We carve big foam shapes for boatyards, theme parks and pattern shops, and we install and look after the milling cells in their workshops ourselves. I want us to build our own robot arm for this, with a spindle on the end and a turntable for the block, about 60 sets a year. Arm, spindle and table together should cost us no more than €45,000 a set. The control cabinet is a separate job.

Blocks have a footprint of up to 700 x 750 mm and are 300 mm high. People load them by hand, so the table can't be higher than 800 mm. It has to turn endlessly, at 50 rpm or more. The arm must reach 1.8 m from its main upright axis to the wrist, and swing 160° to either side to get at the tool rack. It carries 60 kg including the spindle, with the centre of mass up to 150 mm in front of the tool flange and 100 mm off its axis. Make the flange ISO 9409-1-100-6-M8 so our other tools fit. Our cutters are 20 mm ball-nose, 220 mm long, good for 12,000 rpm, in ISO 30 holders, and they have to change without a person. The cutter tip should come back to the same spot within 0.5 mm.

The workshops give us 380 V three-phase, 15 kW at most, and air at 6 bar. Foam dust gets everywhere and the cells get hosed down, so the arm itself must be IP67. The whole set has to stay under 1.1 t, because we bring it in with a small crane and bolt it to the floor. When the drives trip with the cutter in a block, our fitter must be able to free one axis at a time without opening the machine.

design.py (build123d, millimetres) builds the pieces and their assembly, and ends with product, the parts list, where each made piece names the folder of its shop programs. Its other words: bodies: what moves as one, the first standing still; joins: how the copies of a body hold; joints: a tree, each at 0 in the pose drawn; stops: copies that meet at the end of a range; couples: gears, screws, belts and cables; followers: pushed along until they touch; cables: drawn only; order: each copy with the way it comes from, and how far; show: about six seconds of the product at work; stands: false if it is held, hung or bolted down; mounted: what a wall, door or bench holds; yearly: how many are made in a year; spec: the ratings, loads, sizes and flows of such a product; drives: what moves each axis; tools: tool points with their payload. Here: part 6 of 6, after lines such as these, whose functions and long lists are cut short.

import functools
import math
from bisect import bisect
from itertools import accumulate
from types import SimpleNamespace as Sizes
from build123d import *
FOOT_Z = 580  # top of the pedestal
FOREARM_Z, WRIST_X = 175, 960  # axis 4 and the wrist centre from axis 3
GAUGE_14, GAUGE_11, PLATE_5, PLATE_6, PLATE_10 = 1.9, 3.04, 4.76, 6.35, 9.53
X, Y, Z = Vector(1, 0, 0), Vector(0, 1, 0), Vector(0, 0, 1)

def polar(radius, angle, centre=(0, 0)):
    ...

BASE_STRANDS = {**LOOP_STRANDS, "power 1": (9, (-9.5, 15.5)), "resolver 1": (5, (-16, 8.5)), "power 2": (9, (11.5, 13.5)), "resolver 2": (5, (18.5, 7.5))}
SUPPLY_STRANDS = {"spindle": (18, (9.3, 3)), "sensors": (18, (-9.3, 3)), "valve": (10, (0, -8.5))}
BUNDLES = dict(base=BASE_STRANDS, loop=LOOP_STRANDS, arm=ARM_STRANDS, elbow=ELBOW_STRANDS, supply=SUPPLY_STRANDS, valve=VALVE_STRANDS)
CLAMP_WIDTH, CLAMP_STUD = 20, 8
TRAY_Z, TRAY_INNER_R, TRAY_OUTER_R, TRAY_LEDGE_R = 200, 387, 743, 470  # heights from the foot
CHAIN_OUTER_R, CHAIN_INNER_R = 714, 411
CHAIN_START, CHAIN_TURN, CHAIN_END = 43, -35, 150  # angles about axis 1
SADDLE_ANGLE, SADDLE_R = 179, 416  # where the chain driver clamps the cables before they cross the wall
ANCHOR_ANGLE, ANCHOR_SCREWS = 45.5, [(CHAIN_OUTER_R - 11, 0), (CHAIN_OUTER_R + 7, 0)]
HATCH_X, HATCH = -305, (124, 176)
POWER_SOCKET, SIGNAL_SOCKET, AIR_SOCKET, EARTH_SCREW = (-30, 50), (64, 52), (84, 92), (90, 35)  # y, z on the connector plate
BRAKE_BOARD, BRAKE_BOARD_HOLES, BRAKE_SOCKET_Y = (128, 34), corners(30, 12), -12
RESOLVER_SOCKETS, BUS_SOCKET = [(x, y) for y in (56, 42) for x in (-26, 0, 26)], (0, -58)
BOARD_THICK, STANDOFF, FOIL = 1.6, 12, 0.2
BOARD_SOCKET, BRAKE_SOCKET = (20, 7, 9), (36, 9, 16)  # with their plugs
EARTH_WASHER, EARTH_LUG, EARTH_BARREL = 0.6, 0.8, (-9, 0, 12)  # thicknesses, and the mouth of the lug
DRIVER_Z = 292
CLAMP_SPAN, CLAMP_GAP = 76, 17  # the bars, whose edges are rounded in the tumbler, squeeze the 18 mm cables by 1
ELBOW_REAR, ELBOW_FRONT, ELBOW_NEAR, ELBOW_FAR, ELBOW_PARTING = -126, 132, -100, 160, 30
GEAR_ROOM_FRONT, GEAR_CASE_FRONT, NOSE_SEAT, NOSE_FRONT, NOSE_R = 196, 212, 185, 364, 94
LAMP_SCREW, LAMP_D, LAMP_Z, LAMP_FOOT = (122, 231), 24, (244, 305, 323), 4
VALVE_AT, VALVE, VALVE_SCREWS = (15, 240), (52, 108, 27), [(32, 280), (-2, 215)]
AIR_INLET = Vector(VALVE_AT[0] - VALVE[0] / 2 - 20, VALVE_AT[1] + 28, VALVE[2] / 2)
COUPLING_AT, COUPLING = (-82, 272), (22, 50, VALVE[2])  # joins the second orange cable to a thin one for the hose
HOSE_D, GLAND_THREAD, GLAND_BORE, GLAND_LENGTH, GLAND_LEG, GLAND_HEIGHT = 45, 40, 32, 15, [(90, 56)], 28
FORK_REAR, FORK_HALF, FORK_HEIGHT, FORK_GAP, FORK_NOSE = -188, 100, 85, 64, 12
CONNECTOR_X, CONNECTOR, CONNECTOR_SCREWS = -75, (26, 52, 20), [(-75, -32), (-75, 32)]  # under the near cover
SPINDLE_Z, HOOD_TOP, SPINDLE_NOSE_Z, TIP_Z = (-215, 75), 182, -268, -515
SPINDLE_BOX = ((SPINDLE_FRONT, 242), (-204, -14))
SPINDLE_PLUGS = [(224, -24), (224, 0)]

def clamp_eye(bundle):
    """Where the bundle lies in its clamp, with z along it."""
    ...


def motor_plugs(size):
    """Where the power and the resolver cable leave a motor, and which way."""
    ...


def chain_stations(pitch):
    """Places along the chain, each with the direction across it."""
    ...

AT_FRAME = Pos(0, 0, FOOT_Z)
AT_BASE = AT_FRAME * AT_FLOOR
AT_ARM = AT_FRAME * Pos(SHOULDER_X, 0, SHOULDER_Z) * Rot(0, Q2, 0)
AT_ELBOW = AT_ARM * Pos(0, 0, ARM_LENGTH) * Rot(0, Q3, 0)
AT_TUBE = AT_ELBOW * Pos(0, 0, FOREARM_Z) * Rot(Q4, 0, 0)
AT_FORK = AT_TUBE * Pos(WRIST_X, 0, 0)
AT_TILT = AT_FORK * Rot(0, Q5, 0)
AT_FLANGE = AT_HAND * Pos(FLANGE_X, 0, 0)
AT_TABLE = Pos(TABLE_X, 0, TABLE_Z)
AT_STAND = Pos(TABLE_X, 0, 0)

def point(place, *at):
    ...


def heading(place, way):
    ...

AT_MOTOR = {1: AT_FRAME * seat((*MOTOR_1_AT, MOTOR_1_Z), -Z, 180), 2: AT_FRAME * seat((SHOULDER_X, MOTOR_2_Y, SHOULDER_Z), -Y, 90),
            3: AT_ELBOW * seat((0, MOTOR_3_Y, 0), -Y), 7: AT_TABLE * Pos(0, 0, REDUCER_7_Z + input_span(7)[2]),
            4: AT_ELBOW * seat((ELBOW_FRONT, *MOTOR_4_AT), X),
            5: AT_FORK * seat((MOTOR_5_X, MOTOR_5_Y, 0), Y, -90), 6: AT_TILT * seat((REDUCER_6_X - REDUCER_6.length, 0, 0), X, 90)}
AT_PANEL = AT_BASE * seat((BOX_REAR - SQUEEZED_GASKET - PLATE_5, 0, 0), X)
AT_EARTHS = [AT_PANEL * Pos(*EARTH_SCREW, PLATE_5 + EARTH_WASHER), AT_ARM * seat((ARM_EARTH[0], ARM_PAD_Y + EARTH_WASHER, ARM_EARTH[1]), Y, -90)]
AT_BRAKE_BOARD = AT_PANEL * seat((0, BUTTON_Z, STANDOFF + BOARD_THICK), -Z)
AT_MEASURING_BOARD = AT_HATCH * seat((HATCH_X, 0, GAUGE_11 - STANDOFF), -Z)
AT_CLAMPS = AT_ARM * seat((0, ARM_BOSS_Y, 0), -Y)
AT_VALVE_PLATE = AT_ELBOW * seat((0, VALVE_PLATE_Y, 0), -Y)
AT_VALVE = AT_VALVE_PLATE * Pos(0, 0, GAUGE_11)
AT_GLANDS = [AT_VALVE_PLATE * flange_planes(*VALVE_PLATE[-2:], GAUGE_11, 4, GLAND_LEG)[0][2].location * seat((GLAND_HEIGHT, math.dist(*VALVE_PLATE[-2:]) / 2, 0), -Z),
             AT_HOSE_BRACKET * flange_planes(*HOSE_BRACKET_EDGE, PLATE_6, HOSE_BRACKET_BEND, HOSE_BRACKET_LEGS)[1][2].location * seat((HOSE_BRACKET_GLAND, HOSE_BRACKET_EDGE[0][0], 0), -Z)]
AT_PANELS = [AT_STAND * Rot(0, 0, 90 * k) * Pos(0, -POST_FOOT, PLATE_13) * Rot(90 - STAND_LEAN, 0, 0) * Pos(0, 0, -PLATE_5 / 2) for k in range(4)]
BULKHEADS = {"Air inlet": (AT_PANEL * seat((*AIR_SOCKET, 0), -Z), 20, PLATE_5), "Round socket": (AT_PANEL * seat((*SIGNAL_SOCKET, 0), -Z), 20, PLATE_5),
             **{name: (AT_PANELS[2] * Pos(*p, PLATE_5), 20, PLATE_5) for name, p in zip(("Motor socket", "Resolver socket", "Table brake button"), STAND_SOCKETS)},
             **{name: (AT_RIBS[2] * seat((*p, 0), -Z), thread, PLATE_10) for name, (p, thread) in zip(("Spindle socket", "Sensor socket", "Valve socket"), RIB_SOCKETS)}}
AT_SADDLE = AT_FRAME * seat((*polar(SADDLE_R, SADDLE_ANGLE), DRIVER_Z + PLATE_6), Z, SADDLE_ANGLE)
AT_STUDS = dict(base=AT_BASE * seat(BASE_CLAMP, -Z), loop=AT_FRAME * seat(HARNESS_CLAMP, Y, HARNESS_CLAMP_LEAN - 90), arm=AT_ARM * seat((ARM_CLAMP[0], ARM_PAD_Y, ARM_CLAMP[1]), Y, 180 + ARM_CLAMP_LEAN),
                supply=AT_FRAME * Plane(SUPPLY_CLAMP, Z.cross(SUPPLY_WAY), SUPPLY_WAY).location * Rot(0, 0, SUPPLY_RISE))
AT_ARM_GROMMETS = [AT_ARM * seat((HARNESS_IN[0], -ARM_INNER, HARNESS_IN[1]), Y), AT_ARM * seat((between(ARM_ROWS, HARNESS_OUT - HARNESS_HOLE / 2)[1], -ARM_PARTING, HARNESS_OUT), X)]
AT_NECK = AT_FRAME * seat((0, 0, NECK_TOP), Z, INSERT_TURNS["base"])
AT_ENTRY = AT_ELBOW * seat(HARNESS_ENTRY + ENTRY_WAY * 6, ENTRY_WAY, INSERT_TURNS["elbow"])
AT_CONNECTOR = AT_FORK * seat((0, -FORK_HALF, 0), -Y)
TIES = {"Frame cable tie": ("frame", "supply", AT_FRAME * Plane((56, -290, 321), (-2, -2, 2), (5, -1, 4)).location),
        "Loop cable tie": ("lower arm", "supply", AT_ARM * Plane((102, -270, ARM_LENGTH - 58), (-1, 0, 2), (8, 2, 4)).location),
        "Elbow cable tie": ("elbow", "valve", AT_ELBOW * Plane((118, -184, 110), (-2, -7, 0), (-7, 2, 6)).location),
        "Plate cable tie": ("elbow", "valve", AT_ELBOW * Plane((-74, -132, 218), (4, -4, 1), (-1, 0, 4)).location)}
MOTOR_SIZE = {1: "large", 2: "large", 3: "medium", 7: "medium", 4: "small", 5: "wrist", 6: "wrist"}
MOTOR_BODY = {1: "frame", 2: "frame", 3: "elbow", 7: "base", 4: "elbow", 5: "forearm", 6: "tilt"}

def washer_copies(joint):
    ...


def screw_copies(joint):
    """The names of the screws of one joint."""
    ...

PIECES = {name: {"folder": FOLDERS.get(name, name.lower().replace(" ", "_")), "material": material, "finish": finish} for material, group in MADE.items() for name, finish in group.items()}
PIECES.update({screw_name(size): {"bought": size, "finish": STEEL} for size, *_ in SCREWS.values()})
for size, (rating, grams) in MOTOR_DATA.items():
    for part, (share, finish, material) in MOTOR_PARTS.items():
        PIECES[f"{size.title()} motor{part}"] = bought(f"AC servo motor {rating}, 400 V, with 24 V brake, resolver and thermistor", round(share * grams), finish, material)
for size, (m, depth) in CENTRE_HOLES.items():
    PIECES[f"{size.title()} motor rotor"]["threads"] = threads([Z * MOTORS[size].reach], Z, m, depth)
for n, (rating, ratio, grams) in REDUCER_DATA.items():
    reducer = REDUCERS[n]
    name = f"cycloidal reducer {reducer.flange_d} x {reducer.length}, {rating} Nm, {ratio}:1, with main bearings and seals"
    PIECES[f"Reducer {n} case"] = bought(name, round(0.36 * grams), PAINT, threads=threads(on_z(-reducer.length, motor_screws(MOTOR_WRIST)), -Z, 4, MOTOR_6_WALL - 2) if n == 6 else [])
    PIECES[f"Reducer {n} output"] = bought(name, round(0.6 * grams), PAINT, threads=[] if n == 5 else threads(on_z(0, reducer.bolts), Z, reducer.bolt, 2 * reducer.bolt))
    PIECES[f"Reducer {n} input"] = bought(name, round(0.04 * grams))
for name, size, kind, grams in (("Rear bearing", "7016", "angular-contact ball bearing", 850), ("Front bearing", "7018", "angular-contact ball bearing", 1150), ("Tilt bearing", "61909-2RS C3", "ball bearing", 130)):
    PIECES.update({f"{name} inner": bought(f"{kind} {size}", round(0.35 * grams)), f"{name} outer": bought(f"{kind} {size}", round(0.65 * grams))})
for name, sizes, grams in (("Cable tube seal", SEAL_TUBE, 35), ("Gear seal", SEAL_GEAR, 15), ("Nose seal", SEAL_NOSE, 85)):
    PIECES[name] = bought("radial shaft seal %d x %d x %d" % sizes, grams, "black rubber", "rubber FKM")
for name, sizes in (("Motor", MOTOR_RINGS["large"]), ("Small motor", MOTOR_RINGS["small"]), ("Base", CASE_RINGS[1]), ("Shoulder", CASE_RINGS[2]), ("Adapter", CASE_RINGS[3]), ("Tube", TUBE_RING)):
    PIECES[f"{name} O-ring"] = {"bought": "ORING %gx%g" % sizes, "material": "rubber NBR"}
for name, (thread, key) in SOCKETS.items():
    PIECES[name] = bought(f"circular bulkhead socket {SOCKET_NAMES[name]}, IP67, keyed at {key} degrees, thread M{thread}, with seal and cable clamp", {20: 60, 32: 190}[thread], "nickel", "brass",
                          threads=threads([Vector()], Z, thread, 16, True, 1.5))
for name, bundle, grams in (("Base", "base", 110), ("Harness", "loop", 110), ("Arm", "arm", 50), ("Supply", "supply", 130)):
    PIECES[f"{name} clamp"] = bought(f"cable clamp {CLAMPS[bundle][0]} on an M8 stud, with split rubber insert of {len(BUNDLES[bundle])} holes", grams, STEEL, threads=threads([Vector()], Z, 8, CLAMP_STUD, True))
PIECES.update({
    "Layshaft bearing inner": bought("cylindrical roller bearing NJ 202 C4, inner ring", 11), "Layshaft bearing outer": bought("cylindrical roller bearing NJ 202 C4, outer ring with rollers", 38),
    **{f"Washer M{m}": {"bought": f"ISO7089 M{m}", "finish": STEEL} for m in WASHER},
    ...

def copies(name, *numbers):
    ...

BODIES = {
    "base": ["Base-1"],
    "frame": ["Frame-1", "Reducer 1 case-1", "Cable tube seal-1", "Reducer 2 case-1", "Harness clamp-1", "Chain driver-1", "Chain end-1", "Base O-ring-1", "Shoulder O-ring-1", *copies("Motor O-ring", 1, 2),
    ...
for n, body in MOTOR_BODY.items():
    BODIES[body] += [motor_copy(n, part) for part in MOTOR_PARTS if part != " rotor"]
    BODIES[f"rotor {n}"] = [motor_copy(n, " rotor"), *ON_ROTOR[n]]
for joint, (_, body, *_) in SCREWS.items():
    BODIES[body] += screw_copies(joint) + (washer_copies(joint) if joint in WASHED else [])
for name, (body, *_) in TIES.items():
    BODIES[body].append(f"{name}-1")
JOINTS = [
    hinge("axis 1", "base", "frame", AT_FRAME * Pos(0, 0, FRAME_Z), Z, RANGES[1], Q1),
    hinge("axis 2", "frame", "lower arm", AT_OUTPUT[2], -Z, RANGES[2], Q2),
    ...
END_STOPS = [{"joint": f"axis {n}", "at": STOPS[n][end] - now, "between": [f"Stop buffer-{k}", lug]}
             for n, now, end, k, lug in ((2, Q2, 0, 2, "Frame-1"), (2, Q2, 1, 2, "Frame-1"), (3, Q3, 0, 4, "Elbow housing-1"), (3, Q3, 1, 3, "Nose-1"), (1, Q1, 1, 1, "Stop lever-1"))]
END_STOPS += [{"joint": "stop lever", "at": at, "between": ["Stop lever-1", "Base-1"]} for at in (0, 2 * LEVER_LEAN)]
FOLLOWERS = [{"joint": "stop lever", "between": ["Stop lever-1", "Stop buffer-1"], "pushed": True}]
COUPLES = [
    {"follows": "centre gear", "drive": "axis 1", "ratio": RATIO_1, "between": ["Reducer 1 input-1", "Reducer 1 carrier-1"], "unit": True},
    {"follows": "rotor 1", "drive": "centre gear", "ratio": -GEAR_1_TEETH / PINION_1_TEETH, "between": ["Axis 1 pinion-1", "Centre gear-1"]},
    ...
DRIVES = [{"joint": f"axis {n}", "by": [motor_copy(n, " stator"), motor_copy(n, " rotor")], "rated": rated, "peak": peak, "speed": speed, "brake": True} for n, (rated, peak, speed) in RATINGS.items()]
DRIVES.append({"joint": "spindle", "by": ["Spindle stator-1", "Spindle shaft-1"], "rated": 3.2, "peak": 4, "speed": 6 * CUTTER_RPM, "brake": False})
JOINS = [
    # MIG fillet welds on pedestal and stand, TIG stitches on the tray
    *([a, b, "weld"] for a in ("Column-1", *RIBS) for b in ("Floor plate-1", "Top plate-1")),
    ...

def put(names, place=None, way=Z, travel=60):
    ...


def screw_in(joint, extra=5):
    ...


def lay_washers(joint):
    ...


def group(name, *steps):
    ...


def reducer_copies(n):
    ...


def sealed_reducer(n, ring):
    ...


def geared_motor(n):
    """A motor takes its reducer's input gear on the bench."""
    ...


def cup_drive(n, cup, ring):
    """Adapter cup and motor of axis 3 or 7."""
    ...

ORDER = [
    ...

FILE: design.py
    group("wrist", put("Wrist fork-1"), put("Dowel-1", AT_FORK, -X, 20), put("@tilt", AT_FORK, X, 200), put("Trunnion-1", AT_FORK, -Y), put(reducer_copies(5), AT_FORK, Y), screw_in("reducer 5"), screw_in("tilt"),
          screw_in("trunnion"), put("Wrist connector-1", AT_FORK, -Y, 20), screw_in("wrist connector"),
          put("@drive 5", AT_FORK, Y, 140), screw_in("motor 5 plate"), put("Large pulley-1", AT_FORK, Y, 30), screw_in("large pulley", 15), {"put": ["Belt-1"], "in_place": "wound"}),
    put("@wrist", AT_FORK, X, 40),
    *({"put": names[k::2], "path": [list(heading(AT_FORK, -X * 70)), list(heading(AT_FORK, Z * way))]} for names in (washer_copies("wrist"), screw_copies("wrist")) for k, way in ((0, -200), (1, 200))),
    # covers, once the harness is in
    put("Wrist gasket-1", AT_FORK, Y, 40), put("Wrist cover-1", AT_FORK, Y, 40), screw_in("far cover"), put("Wrist gasket-2", AT_FORK, -Y, 40), put("Wrist cover-2", AT_FORK, -Y, 40), screw_in("near cover"),
    put("Dome gasket-1", AT_ELBOW, Y), put("Motor dome-1", AT_ELBOW, Y), screw_in("dome"), put("Rear gasket-1", AT_ELBOW, -X), put("Rear cover-1", AT_ELBOW, -X), screw_in("rear cover"),
    # spindle and its supply
    put(["Lower clamp plate-1", "Upper clamp plate-1"], AT_CLAMPS, Z, 20), screw_in("clamp plates"), put(copies("Clamp spacer", 1, 2, 3, 4), AT_CLAMPS, Z, 20),
    put(["Long clamp bar-1", "Short clamp bar-1"], AT_CLAMPS, Z, 20), screw_in("clamp bars"),
    group("valve plate", put("Valve plate-1"), put("Hose gland-1", AT_GLANDS[0], Z, 20), put("Gland nut-1", AT_GLANDS[0], -Z, 15), put(["Valve-1", "Valve coil-1", "Air fitting-1"], AT_VALVE, Z, 50),
          put("Sensor coupling-1", AT_VALVE, Z, 40), screw_in("valve")),
    put("@valve plate", AT_VALVE_PLATE), screw_in("valve plate"), {"put": [f"{name}-1" for name in ("Lower cable tie", "Upper cable tie", *TIES)], "in_place": "tied"},
    group("adapter", put("Spindle adapter-1"), put(copies("Dowel", 3, 4), AT_FLANGE, X, 20)), put("@adapter", AT_FLANGE, X, 30), lay_washers("adapter"), screw_in("adapter"),
    put(["Spindle-1", "Spindle hood-1", "Spindle stator-1", "Spindle shaft-1"], AT_FLANGE, X, 30),
    *({"put": names, "path": [list(heading(AT_FLANGE, -X * 65)), list(heading(AT_FLANGE, -Z * 200))]} for names in (washer_copies("spindle"), screw_copies("spindle"))),
    group("hose bracket", put("Hose bracket-1"), put("Hose gland-2", AT_GLANDS[1], Z, 20), put("Gland nut-2", AT_GLANDS[1], -Z, 15)), put("@hose bracket", AT_FLANGE, -X, 20), screw_in("hose bracket"),
    group("tool", put("Tool holder-1"), put("Collet-1", AT_FLANGE, -Z), put("Cutter-1", AT_FLANGE, -Z), put("Collet nut-1", AT_FLANGE, -Z, 210)), put("@tool", AT_FLANGE, -Z, 80),
    # turntable
    geared_motor(7), cup_drive(7, "Table motor adapter-1", "Motor O-ring-4"), sealed_reducer(7, "Adapter O-ring-2"),
    group("turntable", put("Stand foot-1"), put(copies("Stand post", 1, 2, 3, 4), AT_STAND, Z, 30), *(put(name, AT_PANELS[k], Z, 40) for k, name in enumerate(["Stand panel-1", "Stand panel-2", "Stand rear panel-1", "Stand panel-3"])),
          put("Stand top-1", AT_STAND), put(["Motor socket-1", "Resolver socket-1", "Table brake button-1"], AT_PANELS[2], Z, 30),
          {"put": copies("Socket nut", 3, 4, 5), "path": [list(heading(AT_PANELS[2], step)) for step in (-Z * 40, Y * 200, Z * 200)]},
          put("Stand door-1", AT_PANELS[2], Z, 20), screw_in("door"), put("@drive 7", AT_TABLE, Z, 330), put("@reducer 7", AT_TABLE, Z, 80), screw_in("reducer 7"), put("Table hub-1", AT_TABLE), screw_in("table hub"), put("Table plate-1", AT_TABLE), screw_in("table"),
          put(copies("T-slot nut", 1, 2), AT_TABLE, -X, 190), put(copies("T-slot nut", 3, 4), AT_TABLE, X, 190), put("Carrier plate-1", AT_TABLE), screw_in("carrier plate"), put("Foam block-1", AT_TABLE)),
    put("@turntable", AT_STAND, Y, 1000),
]

# ================================================================ cables
# Supply: 380 V three-phase, 15 kVA, to the cabinet, which is left out. It holds the fuses, the drives with their overload guards, and the two-channel stop and door circuit.
# A stop is of category 1: the drives brake the arm and hold it, the brake relay drops, and 0.2 s later both drive contactors open, until the circuit is reset.
# Rail 1, 560 V link, 25 A: seven servo drives. Power socket, 4 x 2.5 mm2 to motors 1 to 3 (20 A, 42 A for a second), 4 x 0.75 mm2 to motors 4 to 6 (2 A, 7 A peak);
# those of 5 and 6 end at the wrist connector, where their flying leads plug in. Motor 7 has the motor socket in the stand.
# Each fourth core earths its motor, and through it the link that carries it; the lower arm has an earth wire and screw of its own, and base and pedestal hang on the earth screw.
# Rail 2, 24 V, 5 A: power socket, brake board, a pair in each motor's power cable. The brake relay frees all six through diodes (3.2 A); a button frees one (0.8 A at most) by hand.
# A suppressor diode across each coil lets it swing to -37 V, so that its current is gone in under half of L/R.
# Rail 3, 24 V, 1 A: motor socket, the brake of motor 7 (0.6 A), from a second contact of the brake relay or through the button in the stand, which holds its varistor.
# Rail 4, 24 V, 0.3 A: signal socket, measuring board, an eight-core cable to each of motors 1 to 6: exciter, sine, cosine and thermistor, each with its return.
# The board reads sine and cosine together, 12 bits at 8 kHz, and sends angles and winding temperatures over RS-422; a drive trips at 140 C.
# Without this rail its cell goes on pulsing the resolvers and counting turns. Drive 7 reads its resolver and thermistor through the resolver socket in the stand.
# The signal socket also feeds the lamp, from a contact of the drive contactors.
# Rail 5, spindle inverter, 380 V, 9 A: spindle socket in the pedestal, first orange cable, spindle, which its fourth core earths.
# Rail 6, 24 V, 2 A, from the I/O unit: sensor socket, second orange cable, coupling, thin cable to the spindle's fan and its clamp, standstill and heat sensors; valve socket and black cable to the valve.
# Air, 6 bar: inlet on the connector plate, blue tube through axis 1 and the lower arm, valve, two black tubes to the drawbar's piston.
BODY_AT = {"base": AT_BASE, "frame": AT_FRAME, "lower arm": AT_ARM, "elbow": AT_ELBOW, "forearm": AT_FORK, "tilt": AT_TILT, "hand": AT_FLANGE}
GREY, ORANGE, BLACK, BLUE, EARTH = "#b9bab8 plastic", "#e2572b plastic", "black rubber", "#1f5fbf plastic", "green and yellow plastic"


def via(body, *points, place=None):
    return [(body, point(place or BODY_AT[body], *p), None, None) for p in points]


def port(body, place, at, way):
    """A point where a cable's direction is given."""
    return [(body, point(place, *at), heading(place, way), None)]


def grip(body, place, *along, way=Z):
    """Points where a bundle is held, along z of place; its strands are counted from x."""
    return [(body, point(place, 0, 0, z), heading(place, way), heading(place, X)) for z in along]


def clamped(body, bundle):
    return grip(body, AT_STUDS[bundle] * clamp_eye(bundle), -CLAMP_WIDTH / 2, CLAMP_WIDTH / 2)


def smoothed(route):
    """Gives every point the direction of the arc through it and its neighbours."""
    places = [step[1] for step in route]
    bend = lambda a, b, c: (b - a) * ((c - b).length / (b - a).length) + (c - b) * ((b - a).length / (c - b).length)
    ways = [places[1] - places[0], *map(bend, places, places[1:], places[2:]), places[-1] - places[-2]]
    return [(body, p, (given or way).normalized(), across) for (body, p, given, across), way in zip(route, ways)]


def lane(trunk, u, v):
    """One strand of a bundle, u and v from its middle."""
    strand, across = [], Y
    for body, p, way, given in smoothed(trunk):
        across = given or (across - way * across.dot(way)).normalized()
        strand.append((body, p + across * u + way.cross(across) * v, way, None))
    return strand


def cable(d, finish, *legs):
    return {"d": d, "finish": finish, "through": [[body, list(p), list(way)] for body, p, way, _ in smoothed([step for leg in legs for step in leg])]}


def motor_port(n, k):
    at, way = motor_plugs(MOTOR_SIZE[n])[k]
    return port(MOTOR_BODY[n], AT_MOTOR[n], at, -way)


def bulkhead_port(name, v=0):
    return port("base", BULKHEADS[name][0], (0, v, -16), -Z)


def connector_port(side, z, height, way):
    return port("forearm", AT_CONNECTOR, (CONNECTOR_X + side * CONNECTOR[0] / 2, z, height), way)


# The harness but under the elbow. It twists in a bow between the base's clamp and the frame's grommet. Its loops are 760 long over axis 2 and 750 under axis 3,
# which leaves slack at both buffers. Its stretches: up the cable tube, over axis 2, through the lower arm, under axis 3, into the elbow's barrel, and on to the wrist.
TRUNK = [
    clamped("base", "base") + via("base", (-118, -22, 36), (-60, -56, 26), (-4, -52, 44), (4, -15, 88)) + port("base", AT_BASE, (0, 0, 140), Z) + grip("frame", AT_NECK, -20, 3),
    via("frame", (-2, 12, 420), (16, 34, 520)) + clamped("frame", "loop") + via("frame", (130, 85, 665), (200, 190, 690), (290, 235, 705)) + via("lower arm", (40, 165, 272), (62, 20, 275), (67, -88, 275)),
    clamped("lower arm", "arm") + port("lower arm", AT_ARM_GROMMETS[0], (0, 0, -12), -Z) + via("lower arm", (-20, -216, 372), (-4, -218, 520), (0, -212, 660), (20, -205, 738))
    + port("lower arm", AT_ARM_GROMMETS[1], (0, 0, -8), Z),
    via("elbow", (175, -185, -95), (255, -130, -45), (292, -40, -32), (292, 85, -40), (250, 160, -68), (198, 135, -95)),
    via("elbow", (168, 60, -88)) + grip("elbow", AT_ENTRY, 3, -20, way=-Z) + port("elbow", AT_ELBOW, (82, ELBOW_PARTING, 10), Z),
    via("elbow", (66, 12, 96), (5, -15, 118), (-55, -22, 122), (-80, -12, 150)) + port("elbow", AT_ELBOW, (-45, 0, FOREARM_Z), X) + port("elbow", AT_ELBOW, (120, 0, FOREARM_Z), X)
    + port("forearm", AT_TUBE, (380, 0, 0), X) + port("forearm", AT_FORK, (-290, 0, 0), X),
]


def strand(name, stretches):
    return lane([step for stretch in TRUNK for step in stretch], *BASE_STRANDS[name][1])[: sum(map(len, TRUNK[:stretches]))]


def tied(name, *ties):
    """A strand of the spindle's supply through cable ties."""
    return [step for body, bundle, place in map(TIES.get, ties) for step in port(body, place, (*BUNDLES[bundle][name][1], 0), Z)]


def to_wrist_connector(z, height):
    return via("forearm", (-215, -20, 0.6 * z), (-172, -38, z), (-150, -70, z), (-130, -92 - 0.7 * height, z)) + connector_port(-1, z, height, X)


# motor: stretches of the trunk, then the last points of its power cable and of its resolver cable
TAILS = {
    1: (1, via("frame", (-22, 32, 420), (-75, 62, 492)), via("frame", (-26, 20, 430), (-72, 58, 528))),
    2: (1, via("frame", (26, 44, 400), (52, 110, 392), (72, 168, 404)), via("frame", (34, 36, 390), (60, 125, 372), (74, 206, 402))),
    3: (5, via("elbow", (76, 4, 72), (46, 12, 98), (20, 66, 82)), via("elbow", (70, 20, 92), (20, 26, 100), (-14, 74, 80))),
    4: (5, via("elbow", (74, 30, 105), (40, 32, 175), (22, 36, 222), (17, 66, 246)), via("elbow", (62, 34, 100), (18, 34, 170), (-4, 48, 228), (-8, 76, 232))),
    5: (6, to_wrist_connector(-10, 14), to_wrist_connector(-20, 14)),
    6: (6, to_wrist_connector(10, 14), to_wrist_connector(20, 14)),
}
CABLES = []
for n, (stretches, *tails) in TAILS.items():
    x, y = RESOLVER_SOCKETS[n - 1]
    starts = (port("base", AT_PANEL, (POWER_SOCKET[0] + 13 * n - 40, POWER_SOCKET[1], 14), Z),
              port("base", AT_MEASURING_BOARD, (x, y, BOARD_THICK + BOARD_SOCKET[2]), Z) + via("base", (HATCH_X + x + 18, -0.8 * y, 66)))
    for k, name in enumerate((f"power {n}", f"resolver {n}")):
        CABLES.append(cable(BASE_STRANDS[name][0], GREY, starts[k], strand(name, stretches), tails[k], motor_port(n, k) if n < 5 else []))
for k, (d, z) in enumerate(((6, -5), (5, 5))):
    # the flying leads of motor 5, and those of motor 6, which wind and unwind like a clock spring round the trunnion
    CABLES.append(cable(d, GREY, connector_port(-1, z, 5, -X), via("forearm", (-110, -90, z), (-107, -55, z)) + port("forearm", AT_FORK, (-98, -15, z), Y), motor_port(5, 1 - k)))
    height = 7 + 7 * k
    spiral = [(*polar(r, a), -FORK_HALF - height) for r, a in ((52, 120), (50, 60), (47, 0), (44, -60), (41, -120), (37, -180), (33, -240), (27, -300))]
    helix = [(*polar(r, a - 70 * k), y) for r, a, y in ((21 - 3 * k, -375, -104 - 5 * k), (10, -450 - 20 * k, -88))]
    CABLES.append(cable(d, GREY, connector_port(1, 12, height, X), via("forearm", *((x, y, z) for x, z, y in spiral + helix)), port("tilt", AT_TILT, (0, -60, -z), Y), motor_port(6, k)))
CABLES += [
    # signal socket to measuring board, and power socket to brake board
    cable(6, GREY, bulkhead_port("Round socket"), via("base", (-335, 60, 62)), port("base", AT_MEASURING_BOARD, (*BUS_SOCKET, BOARD_THICK + BOARD_SOCKET[2]), -Z)),
    cable(6, GREY, port("base", AT_PANEL, (POWER_SOCKET[0] - 40, POWER_SOCKET[1], 14), Z), via("base", (-368, -62, 72), (-356, -30, 84), (-372, -6, 84)), port("base", AT_BRAKE_BOARD, (0, BRAKE_SOCKET_Y, -BRAKE_SOCKET[2]), Z)),
    # protective earth, from the power socket to a lug on its own screw, and to that of the lower arm
    cable(4, EARTH, port("base", AT_PANEL, (POWER_SOCKET[0] + 49, POWER_SOCKET[1] - 10, 14), Z), via("base", (52, 30, 46), place=AT_PANEL), port("base", AT_EARTHS[0], EARTH_BARREL, -Z)),
    cable(4, EARTH, port("base", AT_PANEL, (POWER_SOCKET[0] + 49, POWER_SOCKET[1] + 10, 14), Z), strand("earth", 2), via("lower arm", (66, -118, 310)), port("lower arm", AT_EARTHS[1], EARTH_BARREL, -Z)),
    # turntable
    *(cable(d, GREY, bulkhead_port(name), via("base", (x, 190, 170), (x, 185, 370), (x, 135, 462), place=AT_STAND), motor_port(7, k)) for k, name, d, x in ((0, "Motor socket", 9, 20), (1, "Resolver socket", 5, -20))),
    cable(4, GREY, bulkhead_port("Motor socket", -7), via("base", (60, 240, 112), place=AT_STAND), port("base", BULKHEADS["Table brake button"][0], (0, 0, -16), Z)),
    # lamp
    cable(4, BLACK, bulkhead_port("Round socket", -6), via("base", (-320, 40, 40)), strand("lamp", 4),
          via("elbow", (160, 110, -70), (165, 135, 10), (185, 176, 94), (210, 172, 200)), port("elbow", AT_ELBOW, (GEAR_CASE_FRONT + LAMP_D / 2 + 1, LAMP_SCREW[0] + LAMP_D / 2, LAMP_Z[0] + 14), -Y)),
    # air
    cable(12, BLUE, bulkhead_port("Air inlet"), via("base", (-320, 70, 76)), strand("air", 3),
          via("elbow", (172, -194, -84), (232, -146, -12), (286, -134, 42), (310, -176, 48), (284, -226, 24), (209, -232, 4), (158, -232, 24), (132, -214, 66)), tied("air", "Elbow cable tie"),
          via("elbow", (14, -178, 143)), tied("air", "Plate cable tie"), via("elbow", (-88, -156, 266), (-106, -158, 340), (-102, -160, 392), (-64, -168, 414), (-26, -170, 378), (-30, -140, 320)), port("elbow", AT_VALVE, AIR_INLET, -Y)),
]

# the spindle's supply: from the pedestal through the chain, over the saddle to the frame's clamp, up the lower arm, over the valve plate and through the hose
HOSE = (grip("elbow", AT_GLANDS[0], 16, 46)
        + via("elbow", (1172, -90, 2016), (1208, 30, 1895), (1176, 130, 1775), (1150, 200, 1650), (1176, 220, 1510), place=Location())
        + via("hand", (1300, 220, 1428), (1440, 205, 1470), (1520, 165, 1590), (1560, 120, 1712), (1618, 58, 1820), (1700, -8, 1860), place=Location())
        + port("hand", AT_GLANDS[1], (0, 0, 46), -Z) + port("hand", AT_GLANDS[1], (0, 0, 16), -Z))
THROUGH_HOSE = grip("elbow", AT_GLANDS[0], -20) + HOSE + port("hand", AT_GLANDS[1], (0, 0, -16), -Z)


def through_chain(name, socket_name, height, across):
    """From its socket in the pedestal to the tie on the frame; height is its place in the chain, across that under the saddle's bar."""
    lead_in = via("base", (*polar(400, 62), BULKHEADS[socket_name][0].position.Z - FOOT_Z + 50), (*polar(540 - height, 64), -20), (*polar(555 - height, 66), 150), (*polar(560, 59), TRAY_Z + height), (*polar(655, 53), TRAY_Z + height + 6),
                  (*polar(CHAIN_OUTER_R - 4, ANCHOR_ANGLE), TRAY_Z + height + 6), place=AT_FRAME)
    links = [("base" if a < 60 else "frame", point(AT_FRAME, *p, TRAY_Z + height), None, None) for p, a in [*chain_stations(150), (polar(CHAIN_INNER_R, CHAIN_END), CHAIN_END)]]
    lying = min(SUPPLY_STRANDS[name][0], CLAMP_GAP) / 2
    saddle = [step for y in (-16, 16) for step in port("frame", AT_SADDLE, (across, y, lying), Y)]
    on_frame = lambda *points: via("frame", *((*polar(SADDLE_R + across + r, SADDLE_ANGLE + a), z) for r, a, z in points))
    down = lane(via("frame", (-248, -205, 262), (-170, -255, 238)) + clamped("frame", "supply"), *SUPPLY_STRANDS[name][1])
    return (bulkhead_port(socket_name) + lead_in + links + on_frame((-across / 5, -17, 266 + 0.7 * height)) + saddle
            + on_frame((-28, 13, DRIVER_Z + PLATE_6 + lying + 1), (-68, 24, DRIVER_Z + PLATE_6 + lying)) + down + tied(name, "Frame cable tie"))


CABLES += [
    cable(HOSE_D, BLACK, HOSE),
    cable(18, ORANGE, through_chain("spindle", "Spindle socket", 19, -10),
          via("lower arm", (30, -305, -73), (20, -316, 27), (10, -324, 130), (2, -327, 200), (-5, -318, 268), (-8, -310, 316), (-9, -315, 380), (-9, -304, 455), (-8, -298, 528), (-30, -300.5, 616), (-54, -304, 678), (-62, -304, 740), (-30, -298, 792), (34, -288, 820)),
          tied("spindle", "Loop cable tie"), via("elbow", (150, -232, -8), (170, -210, 38), (154, -201, 80)), tied("spindle", "Elbow cable tie"), via("elbow", (24, -166, 156)), tied("spindle", "Plate cable tie"),
          via("elbow", (-70, -145, 262), (-70, -146, 306), (-48, -146, 354), (2, -146, 376), (56, -146, 378)),
          lane(THROUGH_HOSE, 6, 0), via("hand", (199, -18, 254), (218, -24, 150)), port("hand", AT_FLANGE, (*SPINDLE_PLUGS[0], SPINDLE_BOX[1][1] + 20), -Z)),
    cable(18, ORANGE, through_chain("sensors", "Sensor socket", 38, 9),
          via("lower arm", (58, -300, -85), (46, -304, -5), (14, -298, 70), (-9, -301, 140), (-15, -301, 215), (-22, -298, 316), (10, -295, 456), (17, -295, 528), (-2, -296, 616), (-10, -301, 690), (4, -301, 742), (46, -294, 790)),
          tied("sensors", "Loop cable tie"), via("elbow", (180, -262, -48), (246, -250, -20), (272, -200, 16), (232, -170, 22), (178, -166, 44)), tied("sensors", "Elbow cable tie"), via("elbow", (16, -144, 151)),
          tied("sensors", "Plate cable tie"), port("elbow", AT_VALVE, (COUPLING_AT[0], COUPLING_AT[1] - COUPLING[1] / 2, COUPLING[2] / 2), Y)),
    cable(8, BLACK, port("elbow", AT_VALVE, (COUPLING_AT[0], COUPLING_AT[1] + COUPLING[1] / 2, COUPLING[2] / 2), Y), via("elbow", (-60, -122, 360), (2, -123, 384), (56, -127, 378)),
          lane(THROUGH_HOSE, -8.5, 0), via("hand", (199, 2, 254), (218, 0, 150)), port("hand", AT_FLANGE, (*SPINDLE_PLUGS[1], SPINDLE_BOX[1][1] + 20), -Z)),
    cable(10, BLACK, through_chain("valve", "Valve socket", 53, 24),
          via("lower arm", (46, -282, -85), (52, -284, 5), (28, -292, 90), (8, -299, 150), (1, -299, 204), (0, -297, 316), (26, -292, 456), (33, -292, 528), (14, -292, 616), (6, -299, 686), (17, -299, 731), (54, -288, 774)),
          tied("valve", "Loop cable tie"), via("elbow", (176, -218, -58), (236, -172, -36), (286, -178, -10), (298, -214, 2), (256, -236, 0), (200, -246, -14), (146, -242, 12), (130, -200, 62)), tied("valve", "Elbow cable tie"),
          via("elbow", (12, -158, 141)), tied("valve", "Plate cable tie"),
          via("elbow", (-88, -141, 262), (-88, -143, 312), (-60, -146, 370), (2, -152, 394), (58, -164, 384), (108, -164, 356), (122, -136, 324)), port("elbow", AT_VALVE, (VALVE_AT[0] + 56, VALVE_AT[1] + VALVE[1] / 2 + 22, 15), -X)),
    *(cable(6, BLACK, port("elbow", AT_VALVE, (VALVE_AT[0] + x, VALVE_AT[1] - VALVE[1] / 2, 13), -Y), via("elbow", *over_plate), lane(THROUGH_HOSE, -5.5, v),
            via("hand", (140, y, 285), (90, y, 256), (60, y, 226)), port("hand", AT_FLANGE, (60, y, HOOD_TOP), -Z))
      for x, v, y, over_plate in ((-10, 9, -40, [(-18, -118, 164), (-44, -114, 190), (-64, -112, 270), (-42, -112, 338), (10, -114, 354), (70, -122, 362)]),
                                  (10, -9, 40, [(-8, -128, 156), (-40, -122, 180), (-60, -122, 270), (-38, -122, 336), (12, -126, 352), (72, -138, 358)]))),
]

PASSES = [(0.6, -10.2, 10.5, -1.5, 18.6, -4.7, 0, 0.8), (-11.8, -3, 4, 9.7, 13.6, 8, 0, 0.8), (9.9, -7.5, 11.7, -9.2, -6.4, -8.3, 25, 0.8),
          (3.3, -7.7, -4, -1.1, 13.6, -2, 25, 0.5), (-5.8, -20.1, 13.3, 17.5, 7.2, 16.9, 180, 1.1), (-4.6, -7.6, 9.7, 8.2, -0.1, 6, 180, 0.7),
          (7.3, -13.8, 19.1, -5.9, 2.7, -12.8, 200, 0.8), (1.2, -19.5, 12.1, 2.7, 8.7, -4.3, 200, 0.6)]
SHOW = [{"move": {**{f"axis {n}": angle for n, angle in enumerate(angles, 1)}, "spindle": -1080 * k}, "seconds": seconds} for k, (*angles, seconds) in enumerate(PASSES, 1)]

product = {
    "name": "Foam-milling robot",
    "yearly": 60,
    "pieces": PIECES,
    "bodies": BODIES,
    "joins": JOINS,
    "joints": JOINTS,
    "stops": END_STOPS,
    "followers": FOLLOWERS,
    "couples": COUPLES,
    "drives": DRIVES,
    "tools": [{"on": "Tool flange-1", "at": list(AT_FLANGE.position), "payload_kg": 60}],  # the spindle is part of these 60 kg
    "cables": CABLES,
    "order": ORDER,
    "show": SHOW,
    "stands": False,
    "mounted": ["Floor plate-1", "Stand foot-1"],  # on M16 floor anchors, which are left out
    "spec": {"grams": 990000, "volts": 380, "watts": 15000, "ip": 67, "mates": [["Tool flange-1", "PCD 100"]]},
}
